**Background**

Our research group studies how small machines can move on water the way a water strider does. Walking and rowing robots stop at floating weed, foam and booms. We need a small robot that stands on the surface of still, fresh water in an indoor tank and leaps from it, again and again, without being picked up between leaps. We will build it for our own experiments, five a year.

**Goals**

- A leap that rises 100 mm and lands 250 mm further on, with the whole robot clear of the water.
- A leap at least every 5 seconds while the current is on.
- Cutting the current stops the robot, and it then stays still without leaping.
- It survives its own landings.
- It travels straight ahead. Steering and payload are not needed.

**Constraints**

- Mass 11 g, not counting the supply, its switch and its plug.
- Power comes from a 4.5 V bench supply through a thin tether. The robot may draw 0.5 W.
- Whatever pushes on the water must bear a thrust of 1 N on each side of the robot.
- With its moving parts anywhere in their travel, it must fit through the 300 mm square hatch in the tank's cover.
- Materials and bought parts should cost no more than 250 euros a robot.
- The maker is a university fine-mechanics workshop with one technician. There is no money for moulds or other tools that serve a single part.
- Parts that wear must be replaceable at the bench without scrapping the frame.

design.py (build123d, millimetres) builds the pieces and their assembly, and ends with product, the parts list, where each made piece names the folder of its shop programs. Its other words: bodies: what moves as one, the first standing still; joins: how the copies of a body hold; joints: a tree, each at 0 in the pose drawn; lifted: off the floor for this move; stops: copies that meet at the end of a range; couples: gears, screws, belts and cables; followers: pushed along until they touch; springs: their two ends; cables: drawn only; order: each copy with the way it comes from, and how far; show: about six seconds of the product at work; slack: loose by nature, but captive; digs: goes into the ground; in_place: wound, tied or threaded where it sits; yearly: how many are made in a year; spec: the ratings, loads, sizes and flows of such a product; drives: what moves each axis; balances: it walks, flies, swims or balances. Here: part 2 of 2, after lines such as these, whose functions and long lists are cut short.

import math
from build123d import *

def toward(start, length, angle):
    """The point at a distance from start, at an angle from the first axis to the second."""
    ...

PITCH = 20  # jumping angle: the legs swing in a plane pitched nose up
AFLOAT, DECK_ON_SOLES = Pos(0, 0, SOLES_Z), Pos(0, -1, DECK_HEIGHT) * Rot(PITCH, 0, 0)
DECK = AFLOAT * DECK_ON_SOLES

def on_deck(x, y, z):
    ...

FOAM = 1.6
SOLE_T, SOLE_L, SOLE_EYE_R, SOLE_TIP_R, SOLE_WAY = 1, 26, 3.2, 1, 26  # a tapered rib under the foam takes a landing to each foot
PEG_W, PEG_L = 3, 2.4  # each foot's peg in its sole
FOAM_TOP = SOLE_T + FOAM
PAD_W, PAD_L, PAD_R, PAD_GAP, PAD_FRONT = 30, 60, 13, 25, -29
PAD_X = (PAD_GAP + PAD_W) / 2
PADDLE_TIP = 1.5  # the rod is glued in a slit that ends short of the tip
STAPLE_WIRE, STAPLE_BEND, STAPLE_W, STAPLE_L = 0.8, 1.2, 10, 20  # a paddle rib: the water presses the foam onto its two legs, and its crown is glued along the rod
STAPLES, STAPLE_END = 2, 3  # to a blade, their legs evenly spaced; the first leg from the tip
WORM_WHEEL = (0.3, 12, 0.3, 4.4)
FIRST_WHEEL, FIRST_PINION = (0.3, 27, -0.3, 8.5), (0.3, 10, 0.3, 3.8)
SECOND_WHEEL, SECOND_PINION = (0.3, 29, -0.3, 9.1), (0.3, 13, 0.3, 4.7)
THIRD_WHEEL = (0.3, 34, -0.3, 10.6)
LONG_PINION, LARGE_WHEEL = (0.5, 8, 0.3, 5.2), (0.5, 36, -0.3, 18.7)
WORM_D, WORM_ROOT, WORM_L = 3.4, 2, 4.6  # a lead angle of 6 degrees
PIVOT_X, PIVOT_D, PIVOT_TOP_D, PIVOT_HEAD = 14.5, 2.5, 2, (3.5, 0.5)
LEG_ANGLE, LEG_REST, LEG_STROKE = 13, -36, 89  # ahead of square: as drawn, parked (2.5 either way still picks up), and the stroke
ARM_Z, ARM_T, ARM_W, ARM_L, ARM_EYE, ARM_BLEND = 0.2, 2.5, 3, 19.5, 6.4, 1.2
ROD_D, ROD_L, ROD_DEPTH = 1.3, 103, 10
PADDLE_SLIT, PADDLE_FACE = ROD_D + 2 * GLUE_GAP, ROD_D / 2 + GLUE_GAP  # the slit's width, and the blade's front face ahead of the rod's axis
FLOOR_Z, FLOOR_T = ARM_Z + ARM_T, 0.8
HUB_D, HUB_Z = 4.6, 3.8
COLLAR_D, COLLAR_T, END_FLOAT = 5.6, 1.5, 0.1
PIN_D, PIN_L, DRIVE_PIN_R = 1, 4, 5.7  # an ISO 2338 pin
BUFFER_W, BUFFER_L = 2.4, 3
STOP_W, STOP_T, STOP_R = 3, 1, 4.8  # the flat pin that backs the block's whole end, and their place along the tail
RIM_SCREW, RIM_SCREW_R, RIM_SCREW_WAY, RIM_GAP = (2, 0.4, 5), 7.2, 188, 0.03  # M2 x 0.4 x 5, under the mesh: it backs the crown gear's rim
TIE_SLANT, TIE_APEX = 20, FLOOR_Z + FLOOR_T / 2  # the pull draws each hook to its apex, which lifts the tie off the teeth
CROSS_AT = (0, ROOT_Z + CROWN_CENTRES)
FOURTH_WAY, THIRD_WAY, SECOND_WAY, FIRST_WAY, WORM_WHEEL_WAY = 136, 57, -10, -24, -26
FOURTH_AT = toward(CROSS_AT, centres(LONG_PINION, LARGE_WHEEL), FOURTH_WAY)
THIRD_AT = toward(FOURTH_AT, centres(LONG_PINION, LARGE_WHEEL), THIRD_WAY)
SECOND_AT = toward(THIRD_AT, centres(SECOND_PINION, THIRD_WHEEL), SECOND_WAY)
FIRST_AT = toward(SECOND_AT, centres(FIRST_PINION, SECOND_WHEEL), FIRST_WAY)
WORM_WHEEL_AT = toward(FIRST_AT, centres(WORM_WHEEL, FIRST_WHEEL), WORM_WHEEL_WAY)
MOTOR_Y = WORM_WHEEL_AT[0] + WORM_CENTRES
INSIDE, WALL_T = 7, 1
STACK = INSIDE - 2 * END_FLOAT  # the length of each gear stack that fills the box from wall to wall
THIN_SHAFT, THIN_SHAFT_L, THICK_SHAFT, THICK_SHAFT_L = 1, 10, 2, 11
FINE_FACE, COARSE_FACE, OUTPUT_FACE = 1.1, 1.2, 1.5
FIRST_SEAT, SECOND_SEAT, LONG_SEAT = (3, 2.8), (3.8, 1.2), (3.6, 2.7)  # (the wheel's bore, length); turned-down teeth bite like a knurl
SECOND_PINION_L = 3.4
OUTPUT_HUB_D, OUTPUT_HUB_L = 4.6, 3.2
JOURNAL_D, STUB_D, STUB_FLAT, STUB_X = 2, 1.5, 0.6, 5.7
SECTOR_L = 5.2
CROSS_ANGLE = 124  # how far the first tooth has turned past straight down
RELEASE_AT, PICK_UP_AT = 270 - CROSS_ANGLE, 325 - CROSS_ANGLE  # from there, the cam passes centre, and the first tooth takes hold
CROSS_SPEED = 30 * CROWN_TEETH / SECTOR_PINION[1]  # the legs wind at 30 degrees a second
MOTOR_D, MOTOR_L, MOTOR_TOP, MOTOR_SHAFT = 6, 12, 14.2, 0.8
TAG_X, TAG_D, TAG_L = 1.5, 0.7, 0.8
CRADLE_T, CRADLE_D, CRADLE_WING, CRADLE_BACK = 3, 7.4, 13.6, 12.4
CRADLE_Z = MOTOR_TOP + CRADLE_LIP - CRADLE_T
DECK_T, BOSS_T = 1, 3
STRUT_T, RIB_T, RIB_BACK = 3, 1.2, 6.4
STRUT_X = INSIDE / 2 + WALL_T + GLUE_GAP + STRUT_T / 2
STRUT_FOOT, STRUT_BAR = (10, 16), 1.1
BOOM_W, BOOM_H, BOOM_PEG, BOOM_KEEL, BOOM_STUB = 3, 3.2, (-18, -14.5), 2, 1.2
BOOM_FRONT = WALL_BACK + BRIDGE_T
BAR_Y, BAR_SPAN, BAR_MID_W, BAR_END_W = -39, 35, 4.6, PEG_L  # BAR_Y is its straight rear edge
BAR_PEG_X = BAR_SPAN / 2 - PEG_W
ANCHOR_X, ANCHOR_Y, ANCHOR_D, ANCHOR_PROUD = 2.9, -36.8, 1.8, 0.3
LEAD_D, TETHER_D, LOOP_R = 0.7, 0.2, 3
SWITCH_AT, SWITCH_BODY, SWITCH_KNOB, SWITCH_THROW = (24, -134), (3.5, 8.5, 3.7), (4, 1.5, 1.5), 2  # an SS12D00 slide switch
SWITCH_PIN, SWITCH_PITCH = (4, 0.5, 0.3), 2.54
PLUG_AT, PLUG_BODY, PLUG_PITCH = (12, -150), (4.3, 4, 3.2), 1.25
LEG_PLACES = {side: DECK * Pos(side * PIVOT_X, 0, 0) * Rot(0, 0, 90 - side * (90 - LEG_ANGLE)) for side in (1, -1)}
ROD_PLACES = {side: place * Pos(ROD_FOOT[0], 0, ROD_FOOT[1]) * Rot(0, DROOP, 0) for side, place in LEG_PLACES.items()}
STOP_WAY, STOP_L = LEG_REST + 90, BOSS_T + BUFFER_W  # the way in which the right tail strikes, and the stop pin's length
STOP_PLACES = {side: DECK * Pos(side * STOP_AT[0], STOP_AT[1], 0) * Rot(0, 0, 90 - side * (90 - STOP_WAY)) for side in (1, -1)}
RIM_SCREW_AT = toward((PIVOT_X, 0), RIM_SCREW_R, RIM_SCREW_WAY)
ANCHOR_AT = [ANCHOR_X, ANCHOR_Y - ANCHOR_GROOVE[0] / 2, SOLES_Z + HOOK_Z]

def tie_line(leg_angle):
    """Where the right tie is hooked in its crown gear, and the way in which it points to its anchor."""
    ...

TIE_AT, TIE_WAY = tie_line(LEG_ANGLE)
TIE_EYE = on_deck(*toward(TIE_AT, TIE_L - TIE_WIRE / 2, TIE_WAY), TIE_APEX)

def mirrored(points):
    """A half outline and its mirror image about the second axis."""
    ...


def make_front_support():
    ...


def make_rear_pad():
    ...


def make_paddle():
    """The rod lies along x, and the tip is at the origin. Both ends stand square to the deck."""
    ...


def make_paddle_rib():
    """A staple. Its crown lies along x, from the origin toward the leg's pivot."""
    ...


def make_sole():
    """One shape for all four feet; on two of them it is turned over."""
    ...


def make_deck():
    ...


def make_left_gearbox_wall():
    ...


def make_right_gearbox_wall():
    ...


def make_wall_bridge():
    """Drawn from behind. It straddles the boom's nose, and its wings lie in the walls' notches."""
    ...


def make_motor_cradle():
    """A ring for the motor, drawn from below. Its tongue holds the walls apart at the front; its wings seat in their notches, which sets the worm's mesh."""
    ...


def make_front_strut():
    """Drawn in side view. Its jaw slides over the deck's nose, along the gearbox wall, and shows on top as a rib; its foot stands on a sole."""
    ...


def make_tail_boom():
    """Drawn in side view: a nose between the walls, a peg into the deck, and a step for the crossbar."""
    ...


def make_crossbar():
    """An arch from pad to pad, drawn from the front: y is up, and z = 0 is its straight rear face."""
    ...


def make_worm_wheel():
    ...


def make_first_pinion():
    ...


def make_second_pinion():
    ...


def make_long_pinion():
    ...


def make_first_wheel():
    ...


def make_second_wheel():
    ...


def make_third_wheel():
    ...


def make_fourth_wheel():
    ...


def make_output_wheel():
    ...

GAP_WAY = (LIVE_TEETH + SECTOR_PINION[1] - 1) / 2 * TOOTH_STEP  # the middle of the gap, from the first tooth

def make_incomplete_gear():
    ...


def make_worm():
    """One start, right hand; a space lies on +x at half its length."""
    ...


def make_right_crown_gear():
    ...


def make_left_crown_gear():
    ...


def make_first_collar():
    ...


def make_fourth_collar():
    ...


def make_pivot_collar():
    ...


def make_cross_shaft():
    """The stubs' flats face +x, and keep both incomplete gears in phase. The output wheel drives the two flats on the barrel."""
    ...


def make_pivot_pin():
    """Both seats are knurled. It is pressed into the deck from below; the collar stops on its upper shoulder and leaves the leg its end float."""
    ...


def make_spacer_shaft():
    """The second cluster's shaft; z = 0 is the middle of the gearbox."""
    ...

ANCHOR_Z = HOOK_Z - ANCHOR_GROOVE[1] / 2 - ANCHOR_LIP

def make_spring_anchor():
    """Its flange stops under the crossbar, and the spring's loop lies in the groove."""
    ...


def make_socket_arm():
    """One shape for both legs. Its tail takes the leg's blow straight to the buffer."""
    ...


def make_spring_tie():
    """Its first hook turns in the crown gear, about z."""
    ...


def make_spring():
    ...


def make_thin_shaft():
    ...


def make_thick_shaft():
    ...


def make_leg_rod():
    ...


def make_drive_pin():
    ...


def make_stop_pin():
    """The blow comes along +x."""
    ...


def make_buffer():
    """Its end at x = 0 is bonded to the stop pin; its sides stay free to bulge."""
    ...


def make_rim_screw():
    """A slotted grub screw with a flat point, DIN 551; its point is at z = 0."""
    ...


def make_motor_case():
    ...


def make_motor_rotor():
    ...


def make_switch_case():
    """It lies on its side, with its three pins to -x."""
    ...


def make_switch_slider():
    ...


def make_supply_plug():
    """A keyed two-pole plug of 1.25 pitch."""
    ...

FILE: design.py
# ---- Places
def across(at, x, tooth=0.0, way=1):
    """A gear on a cross axis at (ahead, above): its z = 0 face at x, its z to the right (way 1) or left, a tooth toward that angle in side view."""
    ahead, above = toward((0, 0), 1, tooth)
    return DECK * Plane((x, *at), x_dir=(0, ahead, above), z_dir=(way, 0, 0)).location


def space_toward(angle, gear):
    return angle + 180 / gear[1]


def side_view(x):
    return Plane.YZ.offset(x).location


def flip(point, side):
    return [side * point[0], *point[1:]]


def on_blade(side, from_tip, ahead):
    """A plane that is parallel to a blade and that far ahead of its rod, with x along the rod."""
    return ROD_PLACES[side] * Pos(ROD_L + PADDLE_TIP - from_tip, side * ahead, 0) * Rot(90, 0, 0)


def tie_place(side):
    return DECK * Pos(*flip(TIE_AT, side)) * Rot(0, 0, 90 + side * (TIE_WAY - 90))


def spring_place(side):
    start, end = Vector(flip(ANCHOR_AT, side)), Vector(flip(TIE_EYE, side))
    return Plane(start, z_dir=end - start).location


END, SWITCH_Z = STACK / 2, SWITCH_BODY[2] / 2
FIRST_TOOTH = -90 - CROSS_ANGLE
FLAT_WAY = FIRST_TOOTH + GAP_WAY
FOURTH_TOOTH = FOURTH_WAY + 180 + (FOURTH_WAY - space_toward(FLAT_WAY, LARGE_WHEEL)) * LARGE_WHEEL[1] / LONG_PINION[1]
FIRST_SPACE = WORM_WHEEL_WAY + 180 / FIRST_WHEEL[1] + (WORM_WHEEL_WAY + 180) * WORM_WHEEL[1] / FIRST_WHEEL[1]

if __name__ == "__main__":
    sole, strut, pad, paddle, rib = make_sole(), make_front_strut(), make_rear_pad(), make_paddle(), make_paddle_rib()
    thin, thick, long_pinion, sector = make_thin_shaft(), make_thick_shaft(), make_long_pinion(), make_incomplete_gear()
    pivot, collar, arm, pin, leg_rod = make_pivot_pin(), make_pivot_collar(), make_socket_arm(), make_drive_pin(), make_leg_rod()
    stop, anchor, tie, spring = make_stop_pin(), make_spring_anchor(), make_spring_tie(), make_spring()
    buffer, rim_screw = make_buffer(), make_rim_screw()
    pad_y = PAD_FRONT - PAD_L / 2
    rear_peg, front_peg = (BAR_PEG_X + PEG_W / 2, BAR_Y + PEG_L / 2), (STRUT_X, STRUT_FOOT[1] - PEG_L / 2)
    assembly = Compound(children=[
        DECK * make_deck(),  # Deck-1
        DECK * side_view(INSIDE / 2 + WALL_T) * Rot(0, 180, 0) * make_right_gearbox_wall(),  # Right gearbox wall-1
        DECK * side_view(-INSIDE / 2 - WALL_T) * make_left_gearbox_wall(),  # Left gearbox wall-1
        DECK * Pos(0, BOOM_FRONT, 0) * Rot(90, 0, 0) * make_wall_bridge(),  # Wall bridge-1
        DECK * Pos(0, MOTOR_Y, CRADLE_Z + CRADLE_T) * Rot(0, 180, 0) * make_motor_cradle(),  # Motor cradle-1
        *[AFLOAT * side_view(side * STRUT_X - STRUT_T / 2) * strut for side in (1, -1)],  # Front strut
        AFLOAT * side_view(-BOOM_W / 2) * make_tail_boom(),  # Tail boom-1
        AFLOAT * Pos(0, BAR_Y, 0) * Rot(90, 180, 0) * make_crossbar(),  # Crossbar-1
        *[AFLOAT * Pos(side * ANCHOR_X, ANCHOR_Y, ANCHOR_Z) * anchor for side in (1, -1)],  # Spring anchor
        AFLOAT * Pos(0, 0, SOLE_T) * make_front_support(),  # Front support-1
        AFLOAT * Pos(PAD_X, pad_y, SOLE_T) * pad,  # Rear pad-1
        AFLOAT * Pos(-PAD_X, pad_y, FOAM_TOP) * Rot(0, 180, 0) * pad,  # Rear pad-2
        AFLOAT * Pos(*rear_peg, 0) * sole,  # Sole-1
        AFLOAT * Pos(*flip(rear_peg, -1), SOLE_T) * Rot(0, 180, 0) * sole,  # Sole-2
        AFLOAT * Pos(*front_peg, SOLE_T) * Rot(180, 0, 0) * sole,  # Sole-3
        AFLOAT * Pos(*flip(front_peg, -1), 0) * Rot(0, 0, 180) * sole,  # Sole-4
        DECK * Pos(0, MOTOR_Y, MOTOR_TOP) * make_motor_case(),  # Motor case-1
        DECK * Pos(0, MOTOR_Y, MOTOR_TOP) * make_motor_rotor(),  # Motor rotor-1
        DECK * Pos(0, MOTOR_Y, WORM_WHEEL_AT[1] + WORM_L / 2) * Rot(0, 0, -90) * Rot(180, 0, 0) * make_worm(),  # Worm-1
        *[across(at, -THIN_SHAFT_L / 2) * thin for at in (WORM_WHEEL_AT, FIRST_AT)],  # Thin shaft
        *[across(at, -THICK_SHAFT_L / 2) * thick for at in (THIRD_AT, FOURTH_AT)],  # Thick shaft
        across(SECOND_AT, 0) * make_spacer_shaft(),  # Spacer shaft-1
        across(WORM_WHEEL_AT, -END) * make_worm_wheel(),  # Worm wheel-1
        across(FIRST_AT, END, FIRST_WAY + 180, -1) * make_first_pinion(),  # First pinion-1
        across(FIRST_AT, FIRST_SEAT[1] - FINE_FACE - END, FIRST_SPACE) * make_first_wheel(),  # First wheel-1
        across(FIRST_AT, -END) * make_first_collar(),  # First collar-1
        across(SECOND_AT, END - SECOND_PINION_L, SECOND_WAY + 180) * make_second_pinion(),  # Second pinion-1
        across(SECOND_AT, END - SECOND_SEAT[1] + FINE_FACE, space_toward(FIRST_WAY, SECOND_WHEEL), -1) * make_second_wheel(),  # Second wheel-1
        across(THIRD_AT, -END, THIRD_WAY + 180) * long_pinion,  # Long pinion-1
        across(THIRD_AT, END - LONG_SEAT[1] + FINE_FACE, space_toward(SECOND_WAY, THIRD_WHEEL), -1) * make_third_wheel(),  # Third wheel-1
        across(FOURTH_AT, END, FOURTH_TOOTH, -1) * long_pinion,  # Long pinion-2
        across(FOURTH_AT, LONG_SEAT[1] - COARSE_FACE - END, space_toward(THIRD_WAY, LARGE_WHEEL)) * make_fourth_wheel(),  # Fourth wheel-1
        across(FOURTH_AT, -END) * make_fourth_collar(),  # Fourth collar-1
        across(CROSS_AT, 0, FLAT_WAY) * make_cross_shaft(),  # Cross shaft-1
        across(CROSS_AT, END - OUTPUT_HUB_L, FLAT_WAY) * make_output_wheel(),  # Output wheel-1
        *[across(CROSS_AT, x, FIRST_TOOTH) * sector for x in (STUB_X, -STUB_X - SECTOR_L)],  # Incomplete gear
        *[place * pivot for place in LEG_PLACES.values()],  # Pivot pin
        *[place * Pos(0, 0, HUB_Z + END_FLOAT + COLLAR_T) * Rot(180, 0, 0) * collar for place in LEG_PLACES.values()],  # Pivot collar
        LEG_PLACES[1] * make_right_crown_gear(),  # Right crown gear-1
        LEG_PLACES[-1] * make_left_crown_gear(),  # Left crown gear-1
        *[place * Pos(0, 0, ARM_Z) * arm for place in LEG_PLACES.values()],  # Socket arm
        *[place * Pos(DRIVE_PIN_R, 0, ARM_Z) * pin for place in LEG_PLACES.values()],  # Drive pin
        *[place * Pos(0, 0, -BOSS_T) * stop for place in STOP_PLACES.values()],  # Stop pin
        *[place * Pos(-STOP_T / 2, 0, 0) * buffer for place in STOP_PLACES.values()],  # Buffer
        *[DECK * Pos(*at, FLOOR_Z - RIM_GAP) * rim_screw for at in mirrored([RIM_SCREW_AT])],  # Rim screw
        *[place * Rot(0, 90, 0) * leg_rod for place in ROD_PLACES.values()],  # Leg rod
        *[on_blade(side, 0, PADDLE_FACE - FOAM / 2) * Pos(0, 0, -FOAM / 2) * paddle for side in (1, -1)],  # Paddle
        *[on_blade(side, STAPLE_END + 2 * k * STAPLE_W, PADDLE_FACE + STAPLE_WIRE / 2) * rib for side in (1, -1) for k in range(STAPLES)],  # Paddle rib
        *[tie_place(side) * tie for side in (1, -1)],  # Spring tie
        *[spring_place(side) * spring for side in (1, -1)],  # Spring
        Pos(*SWITCH_AT, SWITCH_Z) * make_switch_case(),  # Switch case-1
        Pos(SWITCH_AT[0], SWITCH_AT[1] + SWITCH_THROW / 2, SWITCH_Z) * make_switch_slider(),  # Switch slider-1
        Pos(*PLUG_AT) * make_supply_plug(),  # Supply plug-1
    ])

RIGHT, LEFT, UP, DOWN = [1, 0, 0], [-1, 0, 0], [0, *toward((0, 0), 1, 90 + PITCH)], [0, *toward((0, 0), -1, 90 + PITCH)]
AHEAD, OUTWARD, BLADE_FRONT = [0, *toward((0, 0), 1, PITCH)], list(ROD_PLACES[1].x_axis.direction), list(ROD_PLACES[1].y_axis.direction)
SIDES = (("right", 1, 1), ("left", -1, 2))  # name, side, copy number
RIBS = {n: [f"Paddle rib-{STAPLES * (n - 1) + k + 1}" for k in range(STAPLES)] for _, _, n in SIDES}
SHAFTS = ["Thin shaft-1", "Thin shaft-2", "Spacer shaft-1", "Thick shaft-1", "Thick shaft-2"]
LEG_RANGE = [LEG_REST - LEG_ANGLE, LEG_REST + LEG_STROKE - LEG_ANGLE]
MOTOR, SWITCH = "coreless DC motor 6 x 12, 4.5 V 0.5 W", "slide switch SS12D00 50 V 0.5 A"


def made(folder, material, finish):
    return {"folder": folder, "material": material, "finish": finish}


def carbon(d, length, kind="centreless-ground h8"):
    return {"bought": f"{kind} carbon fibre rod {d} x {length}", "material": "carbon fibre", "finish": "#1c1d20 plastic", "grams": round(0.00122 * d * d * length, 3)}


def shaft_joint(name, at):
    return {"name": name, "type": "hinge", "on": "frame", "moves": name, "at": on_deck(0, *at), "axis": LEFT}


def mesh(follows, drive, pinion, wheel, between):
    return {"follows": follows, "drive": drive, "ratio": -wheel[1] / pinion[1], "between": between}


def tie_swing(leg_angle):
    """How far the right tie turns in its crown gear, to keep pointing at its anchor."""
    return round(tie_line(leg_angle)[1] - TIE_WAY - leg_angle + LEG_ANGLE, 1)


def cycle(turns):
    """One turn of the cross shaft: wind, release, dwell, wind again."""
    steps = [(0, LEG_ANGLE), (RELEASE_AT, LEG_REST + LEG_STROKE), (RELEASE_AT + 8, LEG_REST), (PICK_UP_AT, LEG_REST), (360, LEG_ANGLE)]
    moves = []
    for (before, _), (shaft, leg) in zip(steps, steps[1:]):
        swing = tie_swing(leg)
        moves.append({"move": {"cross shaft": 360 * turns + shaft, "right tie": swing, "left tie": -swing}, "seconds": round((shaft - before) / CROSS_SPEED, 2), "steady": True})
    return moves


def cable(d, finish, points):
    """On the frame, through (place, direction) pairs."""
    return {"d": d, "finish": finish, "through": [["frame", list(at), list(way)] for at, way in points]}


def along_deck(points):
    return [(on_deck(*at), Vector(on_deck(*way)) - DECK.position) for at, way in points]


def lead_loop(side, way):
    """Down from a motor tag and up again, in a half circle that leans that many degrees ahead of square."""
    out, ahead = toward((0, 0), 1, way)
    points = [((side * TAG_X, MOTOR_Y, MOTOR_TOP - MOTOR_L - TAG_L), (0, 0, -1))]
    for angle in range(180, 361, 45):
        (run, z), (along, up) = toward((LOOP_R, 0), LOOP_R, angle), toward((0, 0), 1, angle + 90)
        points.append(((side * (TAG_X + run * out), MOTOR_Y + run * ahead, z), (side * along * out, along * ahead, up)))
    return points


LEAD_X = INSIDE / 2 + WALL_T + LEAD_D / 2 + 0.1
BLUE_LEAD = along_deck([*lead_loop(-1, 25), ((-6.2, 21.2, 9), (0.15, -0.3, 1)), ((-LEAD_X, 16.5, 15), (0, -1, 0.6)), ((-LEAD_X, 10.5, 18.2), (0, -1, 0.45)), ((-LEAD_X, 5, 20.4), (0, -1, 0.3)),
                        ((-LEAD_X, -2, 21.8), (0, -1, 0.1)), ((-LEAD_X, -7.5, 22.5), (0.1, -1, 0.15)), ((-3, -11.5, 24), (0.6, -1, 0.3))])
RED_LEAD = along_deck([*lead_loop(1, 7), ((5.8, 17.4, 5.6), (-0.35, -0.7, 0.8)), ((LEAD_X, 13, 9), (0, -1, 0.6)), ((LEAD_X, 3, 14), (0, -1, 0.5)), ((LEAD_X, -7, 19), (0, -1, 0.2)), ((7, -14, 18.5), (0.4, -1, -0.2))])
PIN_X = SWITCH_AT[0] - SWITCH_BODY[0] / 2 - SWITCH_PIN[0]
BACK = (0, -1, 0)

MINUS_WIRE = [BLUE_LEAD[-1], ((2, -31, 29), (0.4, -0.6, -0.7)), ((11, -43, 19), (0.6, -0.7, -0.4)), ((22.5, -61, 13), (0.1, -1, -0.2)), ((20, -78, 10.5), (-0.4, -1, -0.15)), ((13.5, -93, 8), (-0.3, -1, -0.2)),
              ((10.5, -120, 0.3), BACK), ((PLUG_AT[0] - PLUG_PITCH / 2, PLUG_AT[1], 1), BACK)]
PLUS_WIRE = [RED_LEAD[-1], ((12.5, -34, 25), (0.4, -0.8, -0.5)), ((22.5, -46, 18), (0.6, -0.8, -0.35)), ((31, -59, 14), (0.3, -1, -0.2)), ((32, -70, 12), (-0.15, -1, -0.2)), ((27.5, -85, 10), (-0.5, -1, -0.15)),
             ((21.5, -95, 8), (-0.5, -1, -0.25)), ((14.5, -120, 0.5), (-0.1, -1, 0)), ((PIN_X, SWITCH_AT[1] + SWITCH_PITCH, SWITCH_Z), RIGHT)]
SWITCH_WIRE = [((PIN_X, SWITCH_AT[1], SWITCH_Z), LEFT), ((13.5, -139, 1.2), (-0.2, -1, 0)), ((PLUG_AT[0] + PLUG_PITCH / 2, PLUG_AT[1], 1), BACK)]

WHITE, NATURAL, ORANGE, BLACK, OXIDE = "#f4f4f6 plastic", "#e6e4de plastic", "#f0a030 plastic", "#18181a plastic", "#4b463e"
ACETAL, ALUMINIUM, RIB_ALLOY, ANODISED, SPRING_STEEL = "acetal (POM)", "aluminium 7075-T6", "aluminium 5052-H32", "#1c1d20 black anodised aluminium", "stainless spring steel 301"
product = {
    "name": "Water strider jumping robot",
    "yearly": 5,
    "pieces": {
        "Deck": made("deck", "ABS", WHITE),
        "Right gearbox wall": made("right_gearbox_wall", "ABS", WHITE),
        "Left gearbox wall": made("left_gearbox_wall", "ABS", WHITE),
        "Wall bridge": made("wall_bridge", "ABS", WHITE),
        "Motor cradle": made("motor_cradle", "ABS", WHITE),
        "Front strut": made("front_strut", "ABS", WHITE),
        "Tail boom": made("tail_boom", "ABS", WHITE),
        "Crossbar": made("crossbar", "ABS", WHITE),
        "Sole": made("sole", "ABS", WHITE),
        "Socket arm": made("socket_arm", "PC", WHITE),
        "Front support": made("front_support", "foam", OXIDE),
        "Rear pad": made("rear_pad", "foam", OXIDE),
        "Paddle": made("paddle", "foam", OXIDE),
        "Paddle rib": made("paddle_rib", RIB_ALLOY, ANODISED),
        "Worm": made("worm", "PA6", BLACK),
        "Worm wheel": made("worm_wheel", ACETAL, "#b4b0b0 plastic"),
        "First pinion": made("first_pinion", ACETAL, NATURAL),
        "First wheel": made("first_wheel", ACETAL, NATURAL),
        "First collar": made("first_collar", ACETAL, ORANGE),
        "Second pinion": made("second_pinion", ACETAL, "#55535a plastic"),
        "Second wheel": made("second_wheel", ACETAL, BLACK),
        "Long pinion": made("long_pinion", ACETAL, NATURAL),
        "Third wheel": made("third_wheel", ACETAL, NATURAL),
        "Fourth wheel": made("fourth_wheel", ACETAL, NATURAL),
        "Fourth collar": made("fourth_collar", ACETAL, ORANGE),
        "Output wheel": made("output_wheel", ACETAL, NATURAL),
        "Incomplete gear": made("incomplete_gear", ACETAL, NATURAL),
        "Right crown gear": made("right_crown_gear", ACETAL, NATURAL),
        "Left crown gear": made("left_crown_gear", ACETAL, NATURAL),
        "Pivot collar": made("pivot_collar", ACETAL, ORANGE),
        "Cross shaft": made("cross_shaft", ALUMINIUM, ANODISED),
        "Spacer shaft": made("spacer_shaft", ALUMINIUM, ANODISED),
        "Pivot pin": made("pivot_pin", ALUMINIUM, ANODISED),
        "Spring anchor": made("spring_anchor", ALUMINIUM, ANODISED),
        "Spring tie": made("spring_tie", SPRING_STEEL, "#17703c paint"),
        "Spring": made("spring", SPRING_STEEL, "stainless steel 304"),
        "Thin shaft": carbon(THIN_SHAFT, THIN_SHAFT_L),
        "Thick shaft": carbon(THICK_SHAFT, THICK_SHAFT_L),
        "Leg rod": carbon(ROD_D, ROD_L, "pultruded"),
        "Drive pin": {"bought": f"ISO2338 {PIN_D}x{PIN_L}", "material": "stainless steel 304", "finish": "blackened steel"},
        "Stop pin": {"bought": f"pultruded carbon fibre flat {STOP_W} x {STOP_T}, {STOP_L} long", "material": "carbon fibre", "finish": "#1c1d20 plastic", "grams": round(0.00155 * STOP_W * STOP_T * STOP_L, 3)},
        "Buffer": {"bought": f"low-rebound polyurethane square cord {BUFFER_W} x {BUFFER_W}, 80 Shore A, rebound under 25%, {BUFFER_L} long", "material": "TPU", "finish": NATURAL},
        "Rim screw": {"bought": f"nylon grub screw DIN 551 M{RIM_SCREW[0]}x{RIM_SCREW[2]}", "material": "PA6", "finish": NATURAL,
                      "threads": [{"male": True, "d": RIM_SCREW[0], "pitch": RIM_SCREW[1], "from": [0, 0, 0], "to": [0, 0, -RIM_SCREW[2]]}]},
        "Motor case": {"bought": MOTOR, "finish": "blackened steel", "grams": 1.25},
        "Motor rotor": {"bought": MOTOR, "finish": "stainless steel 304", "grams": 0.07},
        "Switch case": {"bought": SWITCH, "finish": "stainless steel 304", "grams": 0.25},
        "Switch slider": {"bought": SWITCH, "finish": BLACK, "material": "PA6"},
        "Supply plug": {"bought": "two-pole plug 1.25 mm pitch, 1 A, to the 4.5 V bench supply", "finish": NATURAL, "material": "PA6"},
    },
    "bodies": {
        "frame": [],
        "rotor": ["Motor rotor-1", "Worm-1"],
        "worm wheel": ["Worm wheel-1"],
        "first cluster": ["First pinion-1", "First wheel-1", "First collar-1"],
        "second cluster": ["Second pinion-1", "Second wheel-1"],
        "third cluster": ["Long pinion-1", "Third wheel-1"],
        "fourth cluster": ["Long pinion-2", "Fourth wheel-1", "Fourth collar-1"],
        # The wheel's lugs bear on the shaft's flats all through the winding; the shaft's run ahead at the release has no joint of its own
        "cross shaft": ["Cross shaft-1", "Output wheel-1", "Incomplete gear-1", "Incomplete gear-2"],
        **{f"{name} leg": [f"{name.title()} crown gear-1", f"Socket arm-{n}", f"Drive pin-{n}", f"Leg rod-{n}", f"Paddle-{n}", *RIBS[n]] for name, _, n in SIDES},
        **{f"{name} tie": [f"Spring tie-{n}"] for name, _, n in SIDES},
        "switch": ["Switch slider-1"],
    },
    # Glue is solvent cement between ABS pieces, locking lacquer on the rim screws, silicone under the motor cradle's rim, and epoxy elsewhere.
    # Each buffer's end is abraded, given a primer and bonded to its stop pin with two-part polyurethane adhesive, before any grease comes near.
    "joins": [
        ["Tail boom-1", "Deck-1", "glue"], ["Crossbar-1", "Tail boom-1", "glue"], ["Motor case-1", "Motor cradle-1", "glue"],
        ["Worm-1", "Motor rotor-1", "glue"],
        ["First wheel-1", "First pinion-1", "press"], ["First collar-1", "First pinion-1", "press"], ["Second wheel-1", "Second pinion-1", "press"],
        ["Third wheel-1", "Long pinion-1", "press"], ["Fourth wheel-1", "Long pinion-2", "press"], ["Fourth collar-1", "Long pinion-2", "press"],
        ["Wall bridge-1", "Tail boom-1", "glue"], ["Wall bridge-1", "Deck-1", "glue"],
        *[[f"{name.title()} gearbox wall-1", other, "glue"] for name, _, n in SIDES for other in ("Deck-1", "Wall bridge-1", "Motor cradle-1", f"Front strut-{n}")],
        *[[shaft, f"{name.title()} gearbox wall-1", "glue"] for name, _, _ in SIDES for shaft in SHAFTS],
        *[join for name, _, n in SIDES for join in (
            [f"Front strut-{n}", "Deck-1", "glue"], [f"Spring anchor-{n}", "Crossbar-1", "glue"],
            [f"Sole-{n}", "Crossbar-1", "glue"], [f"Rear pad-{n}", f"Sole-{n}", "glue"], [f"Rear pad-{n}", "Crossbar-1", "glue"],
            [f"Sole-{n + 2}", f"Front strut-{n}", "glue"], ["Front support-1", f"Sole-{n + 2}", "glue"], ["Front support-1", f"Front strut-{n}", "glue"],
            [f"Incomplete gear-{n}", "Cross shaft-1", "press"], [f"Pivot pin-{n}", "Deck-1", "press"], [f"Pivot collar-{n}", f"Pivot pin-{n}", "press"],
            [f"Stop pin-{n}", "Deck-1", "glue"], [f"Buffer-{n}", f"Stop pin-{n}", "glue"], [f"Rim screw-{n}", "Deck-1", "glue"],
            [f"{name.title()} crown gear-1", f"Socket arm-{n}", "press"], [f"Drive pin-{n}", f"Socket arm-{n}", "glue"],
            [f"Leg rod-{n}", f"Socket arm-{n}", "glue"], [f"Paddle-{n}", f"Leg rod-{n}", "glue"])],
        *[[rib, f"{other}-{n}", "glue"] for n, ribs in RIBS.items() for rib in ribs for other in ("Paddle", "Leg rod")],
    ],
    "joints": [
        shaft_joint("cross shaft", CROSS_AT), shaft_joint("fourth cluster", FOURTH_AT), shaft_joint("third cluster", THIRD_AT),
        shaft_joint("second cluster", SECOND_AT), shaft_joint("first cluster", FIRST_AT), shaft_joint("worm wheel", WORM_WHEEL_AT),
        {"name": "rotor", "type": "hinge", "on": "frame", "moves": "rotor", "at": on_deck(0, MOTOR_Y, MOTOR_TOP), "axis": UP},
        *[{"name": f"{name} leg", "type": "hinge", "on": "frame", "moves": f"{name} leg", "at": on_deck(side * PIVOT_X, 0, FLOOR_Z), "axis": UP if side > 0 else DOWN, "range": LEG_RANGE, "lifted": True} for name, side, _ in SIDES],
        # A tie has no swing of its own: its spring keeps it pointing at the anchor, so it turns only as its leg does
        *[{"name": f"{name} tie", "type": "hinge", "on": f"{name} leg", "moves": f"{name} tie", "at": on_deck(*flip(TIE_AT, side), TIE_APEX), "axis": UP, "slack": True,
           "range": sorted(side * tie_swing(leg) for leg in (LEG_REST, LEG_REST + LEG_STROKE))} for name, side, _ in SIDES],
        # Drawn closed.
        {"name": "switch", "type": "slide", "on": "frame", "moves": "switch", "at": [*SWITCH_AT, SWITCH_Z], "axis": list(BACK), "range": [0, SWITCH_THROW]},
    ],
    "couples": [
        mesh("fourth cluster", "cross shaft", LONG_PINION, LARGE_WHEEL, ["Long pinion-2", "Output wheel-1"]),
        mesh("third cluster", "fourth cluster", LONG_PINION, LARGE_WHEEL, ["Long pinion-1", "Fourth wheel-1"]),
        mesh("second cluster", "third cluster", SECOND_PINION, THIRD_WHEEL, ["Second pinion-1", "Third wheel-1"]),
        mesh("first cluster", "second cluster", FIRST_PINION, SECOND_WHEEL, ["First pinion-1", "Second wheel-1"]),
        mesh("worm wheel", "first cluster", WORM_WHEEL, FIRST_WHEEL, ["Worm wheel-1", "First wheel-1"]),
        {"follows": "rotor", "drive": "worm wheel", "ratio": WORM_WHEEL[1], "between": ["Worm-1", "Worm wheel-1"]},
    ],
    "followers": [{"joint": f"{name} leg", "between": [f"{name.title()} crown gear-1", f"Incomplete gear-{n}", f"Buffer-{n}"], "toward": -1, "runs_on": LEG_STROKE} for name, _, n in SIDES],
    "stops": [{"joint": f"{name} leg", "at": LEG_RANGE[0], "between": [f"Socket arm-{n}", f"Buffer-{n}"]} for name, _, n in SIDES],
    "springs": [{"copy": f"Spring-{n}", "from": ["frame", flip(ANCHOR_AT, side)], "to": [f"{name} tie", flip(TIE_EYE, side)]} for name, side, n in SIDES],
    # 4,147:1 to the cross shaft, and 13,477:1 to the legs. The motor turns 67,000 rpm at 0.11 A, and gives 0.57 mN m/A over its idle 0.03 A: 0.045 mN m.
    # With PTFE grease on every tooth, bore and rim screw (friction 0.12) the worm passes 0.45 and the five spur stages 0.53: 0.045 N m.
    # Winding takes 0.033 N m, and 0.039 as the cams take over. The motor's own friction holds the wound springs when the current stops.
    "drives": [{"joint": "cross shaft", "by": ["Motor case-1", "Motor rotor-1"], "rated": 0.04, "peak": 0.045, "speed": CROSS_SPEED}],
    # One rail: 4.5 V from the bench supply, 0.11 A running, which is also its limit and sets the peak. There is no board, brake or sensor.
    # Plus: plug, switch (the only stop), red enamelled wire, red lead, motor. Minus: motor, blue lead, dark enamelled wire, plug.
    # Each lead is epoxied along its wall, which takes the tether's pull; the epoxy and the solder joints aren't drawn
    "cables": [cable(TETHER_D, "#8a2a26 plastic", SWITCH_WIRE), cable(TETHER_D, "#8a2a26 plastic", PLUS_WIRE), cable(LEAD_D, "#b3202c plastic", RED_LEAD),
               cable(LEAD_D, "#2a62c9 plastic", BLUE_LEAD), cable(TETHER_D, "#26262c plastic", MINUS_WIRE)],
    "balances": True,
    "digs": ["Paddle-1", "Paddle-2", "Leg rod-1", "Leg rod-2", *RIBS[1], *RIBS[2]],
    "order": [
        {"group": "first cluster", "steps": [{"put": ["First pinion-1"]}, {"put": ["First wheel-1"], "from": LEFT, "travel": 6}, {"put": ["First collar-1"], "from": LEFT, "travel": 6}]},
        {"group": "second cluster", "steps": [{"put": ["Second pinion-1"]}, {"put": ["Second wheel-1"], "from": RIGHT, "travel": 6}]},
        {"group": "third cluster", "steps": [{"put": ["Long pinion-1"]}, {"put": ["Third wheel-1"], "from": RIGHT, "travel": 6}]},
        {"group": "fourth cluster", "steps": [{"put": ["Long pinion-2"]}, {"put": ["Fourth wheel-1"], "from": LEFT, "travel": 6}, {"put": ["Fourth collar-1"], "from": LEFT, "travel": 6}]},
        {"group": "output", "steps": [{"put": ["Cross shaft-1"]}, {"put": ["Output wheel-1"], "from": RIGHT, "travel": 14}]},
        {"group": "motor", "steps": [{"put": ["Motor case-1", "Motor rotor-1"]}, {"put": ["Worm-1"], "from": UP, "travel": 8}]},
        {"group": "motor mount", "steps": [{"put": ["Motor cradle-1"]}, {"put": ["@motor"], "from": DOWN, "travel": 12}]},
        # The left wall lies on a plate whose blind holes stop the shafts and hold them upright. The right wall comes down onto bridge, cradle and spacer shaft;
        # only then does each shaft's end get a bead of thick epoxy. The motor is run for a moment before it sets, which proves the worm's mesh.
        {"group": "gearbox", "steps": [
            {"put": ["Left gearbox wall-1"]},
            {"put": SHAFTS, "from": RIGHT, "travel": 12},
            *[{"put": [what], "from": RIGHT, "travel": 20} for what in ("Wall bridge-1", "@motor mount", "@fourth cluster", "@third cluster", "@output", "@first cluster", "@second cluster", "Worm wheel-1",
                                                                        "Right gearbox wall-1", "Incomplete gear-1")],
            {"put": ["Incomplete gear-2"], "from": LEFT, "travel": 10}]},
        # The drive pin is glued flush with the arm's underside. The paddle is glued with the leg on its back, the blade on a 0.6 shim, which sets it square; its ribs are laid on top.
        *[{"group": f"{name} leg", "steps": [
            {"put": [f"Socket arm-{n}"]}, {"put": [f"Drive pin-{n}"], "from": UP, "travel": 8}, {"put": [f"Leg rod-{n}"], "from": flip(OUTWARD, side), "travel": 14},
            {"put": [f"Paddle-{n}"], "from": flip(OUTWARD, side), "travel": 42}, {"put": RIBS[n], "from": flip(BLADE_FRONT, side), "travel": 6},
            {"put": [f"{name.title()} crown gear-1"], "from": UP, "travel": 8}]} for name, side, n in SIDES],
        *[{"group": f"{name} pad", "steps": [{"put": [f"Sole-{n}"]}, {"put": [f"Rear pad-{n}"], "from": [0, 0, 1], "travel": 4}]} for name, _, n in SIDES],
        {"group": "crossbar", "steps": [{"put": ["Crossbar-1"]}, {"put": ["Spring anchor-1", "Spring anchor-2"], "from": [0, 0, -1], "travel": 10}]},
        {"put": ["Deck-1"]},
        {"put": ["Stop pin-1", "Stop pin-2"], "from": UP, "travel": 8},  # pushed down to the plate on which the deck's pads lie
        {"put": ["Buffer-1", "Buffer-2"], "from": UP, "travel": 6},  # each lies on the deck, between its pin's edges
        {"put": ["Pivot pin-1", "Pivot pin-2"], "from": DOWN, "travel": 12},
        {"put": ["Tail boom-1"], "from": UP, "travel": 8},
        {"put": ["@crossbar"], "from": [0, 0, 1], "travel": 12},
        {"put": ["@right leg"], "from": UP, "travel": 12},
        {"put": ["@left leg"], "from": UP, "travel": 12},
        {"put": ["Pivot collar-1", "Pivot collar-2"], "from": UP, "travel": 8},
        {"put": ["@gearbox"], "from": UP, "travel": 16},
        {"put": ["Front strut-1", "Front strut-2"], "from": AHEAD, "travel": 16},
        {"put": ["Spring tie-1", "Spring tie-2"], "in_place": "threaded"},
        {"put": ["Spring-1", "Spring-2"], "from": UP, "travel": 10},  # hooked into the anchor's groove, then stretched onto the tie with the leg parked
        {"put": ["Front support-1", "@right pad", "@left pad"], "from": [0, 0, -1], "travel": 8},
        {"put": ["Sole-3", "Sole-4"], "from": [0, 0, -1], "travel": 4},
        # Through the front support, each rim screw is run up to its parked crown gear and eased a twelfth of a turn; a drop of lacquer locks it.
        # The legs need no timing, and are first fired on water.
        {"put": ["Rim screw-1", "Rim screw-2"], "from": DOWN, "travel": 24},
        {"put": ["Switch case-1", "Switch slider-1"], "from": [0, 0, 1], "travel": 8},
        {"put": ["Supply plug-1"], "from": [0, 0, 1], "travel": 8},
    ],
    "show": [*cycle(0), *cycle(1)],
    "spec": {"grams": 11.3, "volts": 4.5, "watts": 0.5, "loads": [{"on": f"Paddle-{n}", "newtons": 1, "way": AHEAD} for _, _, n in SIDES]},
}
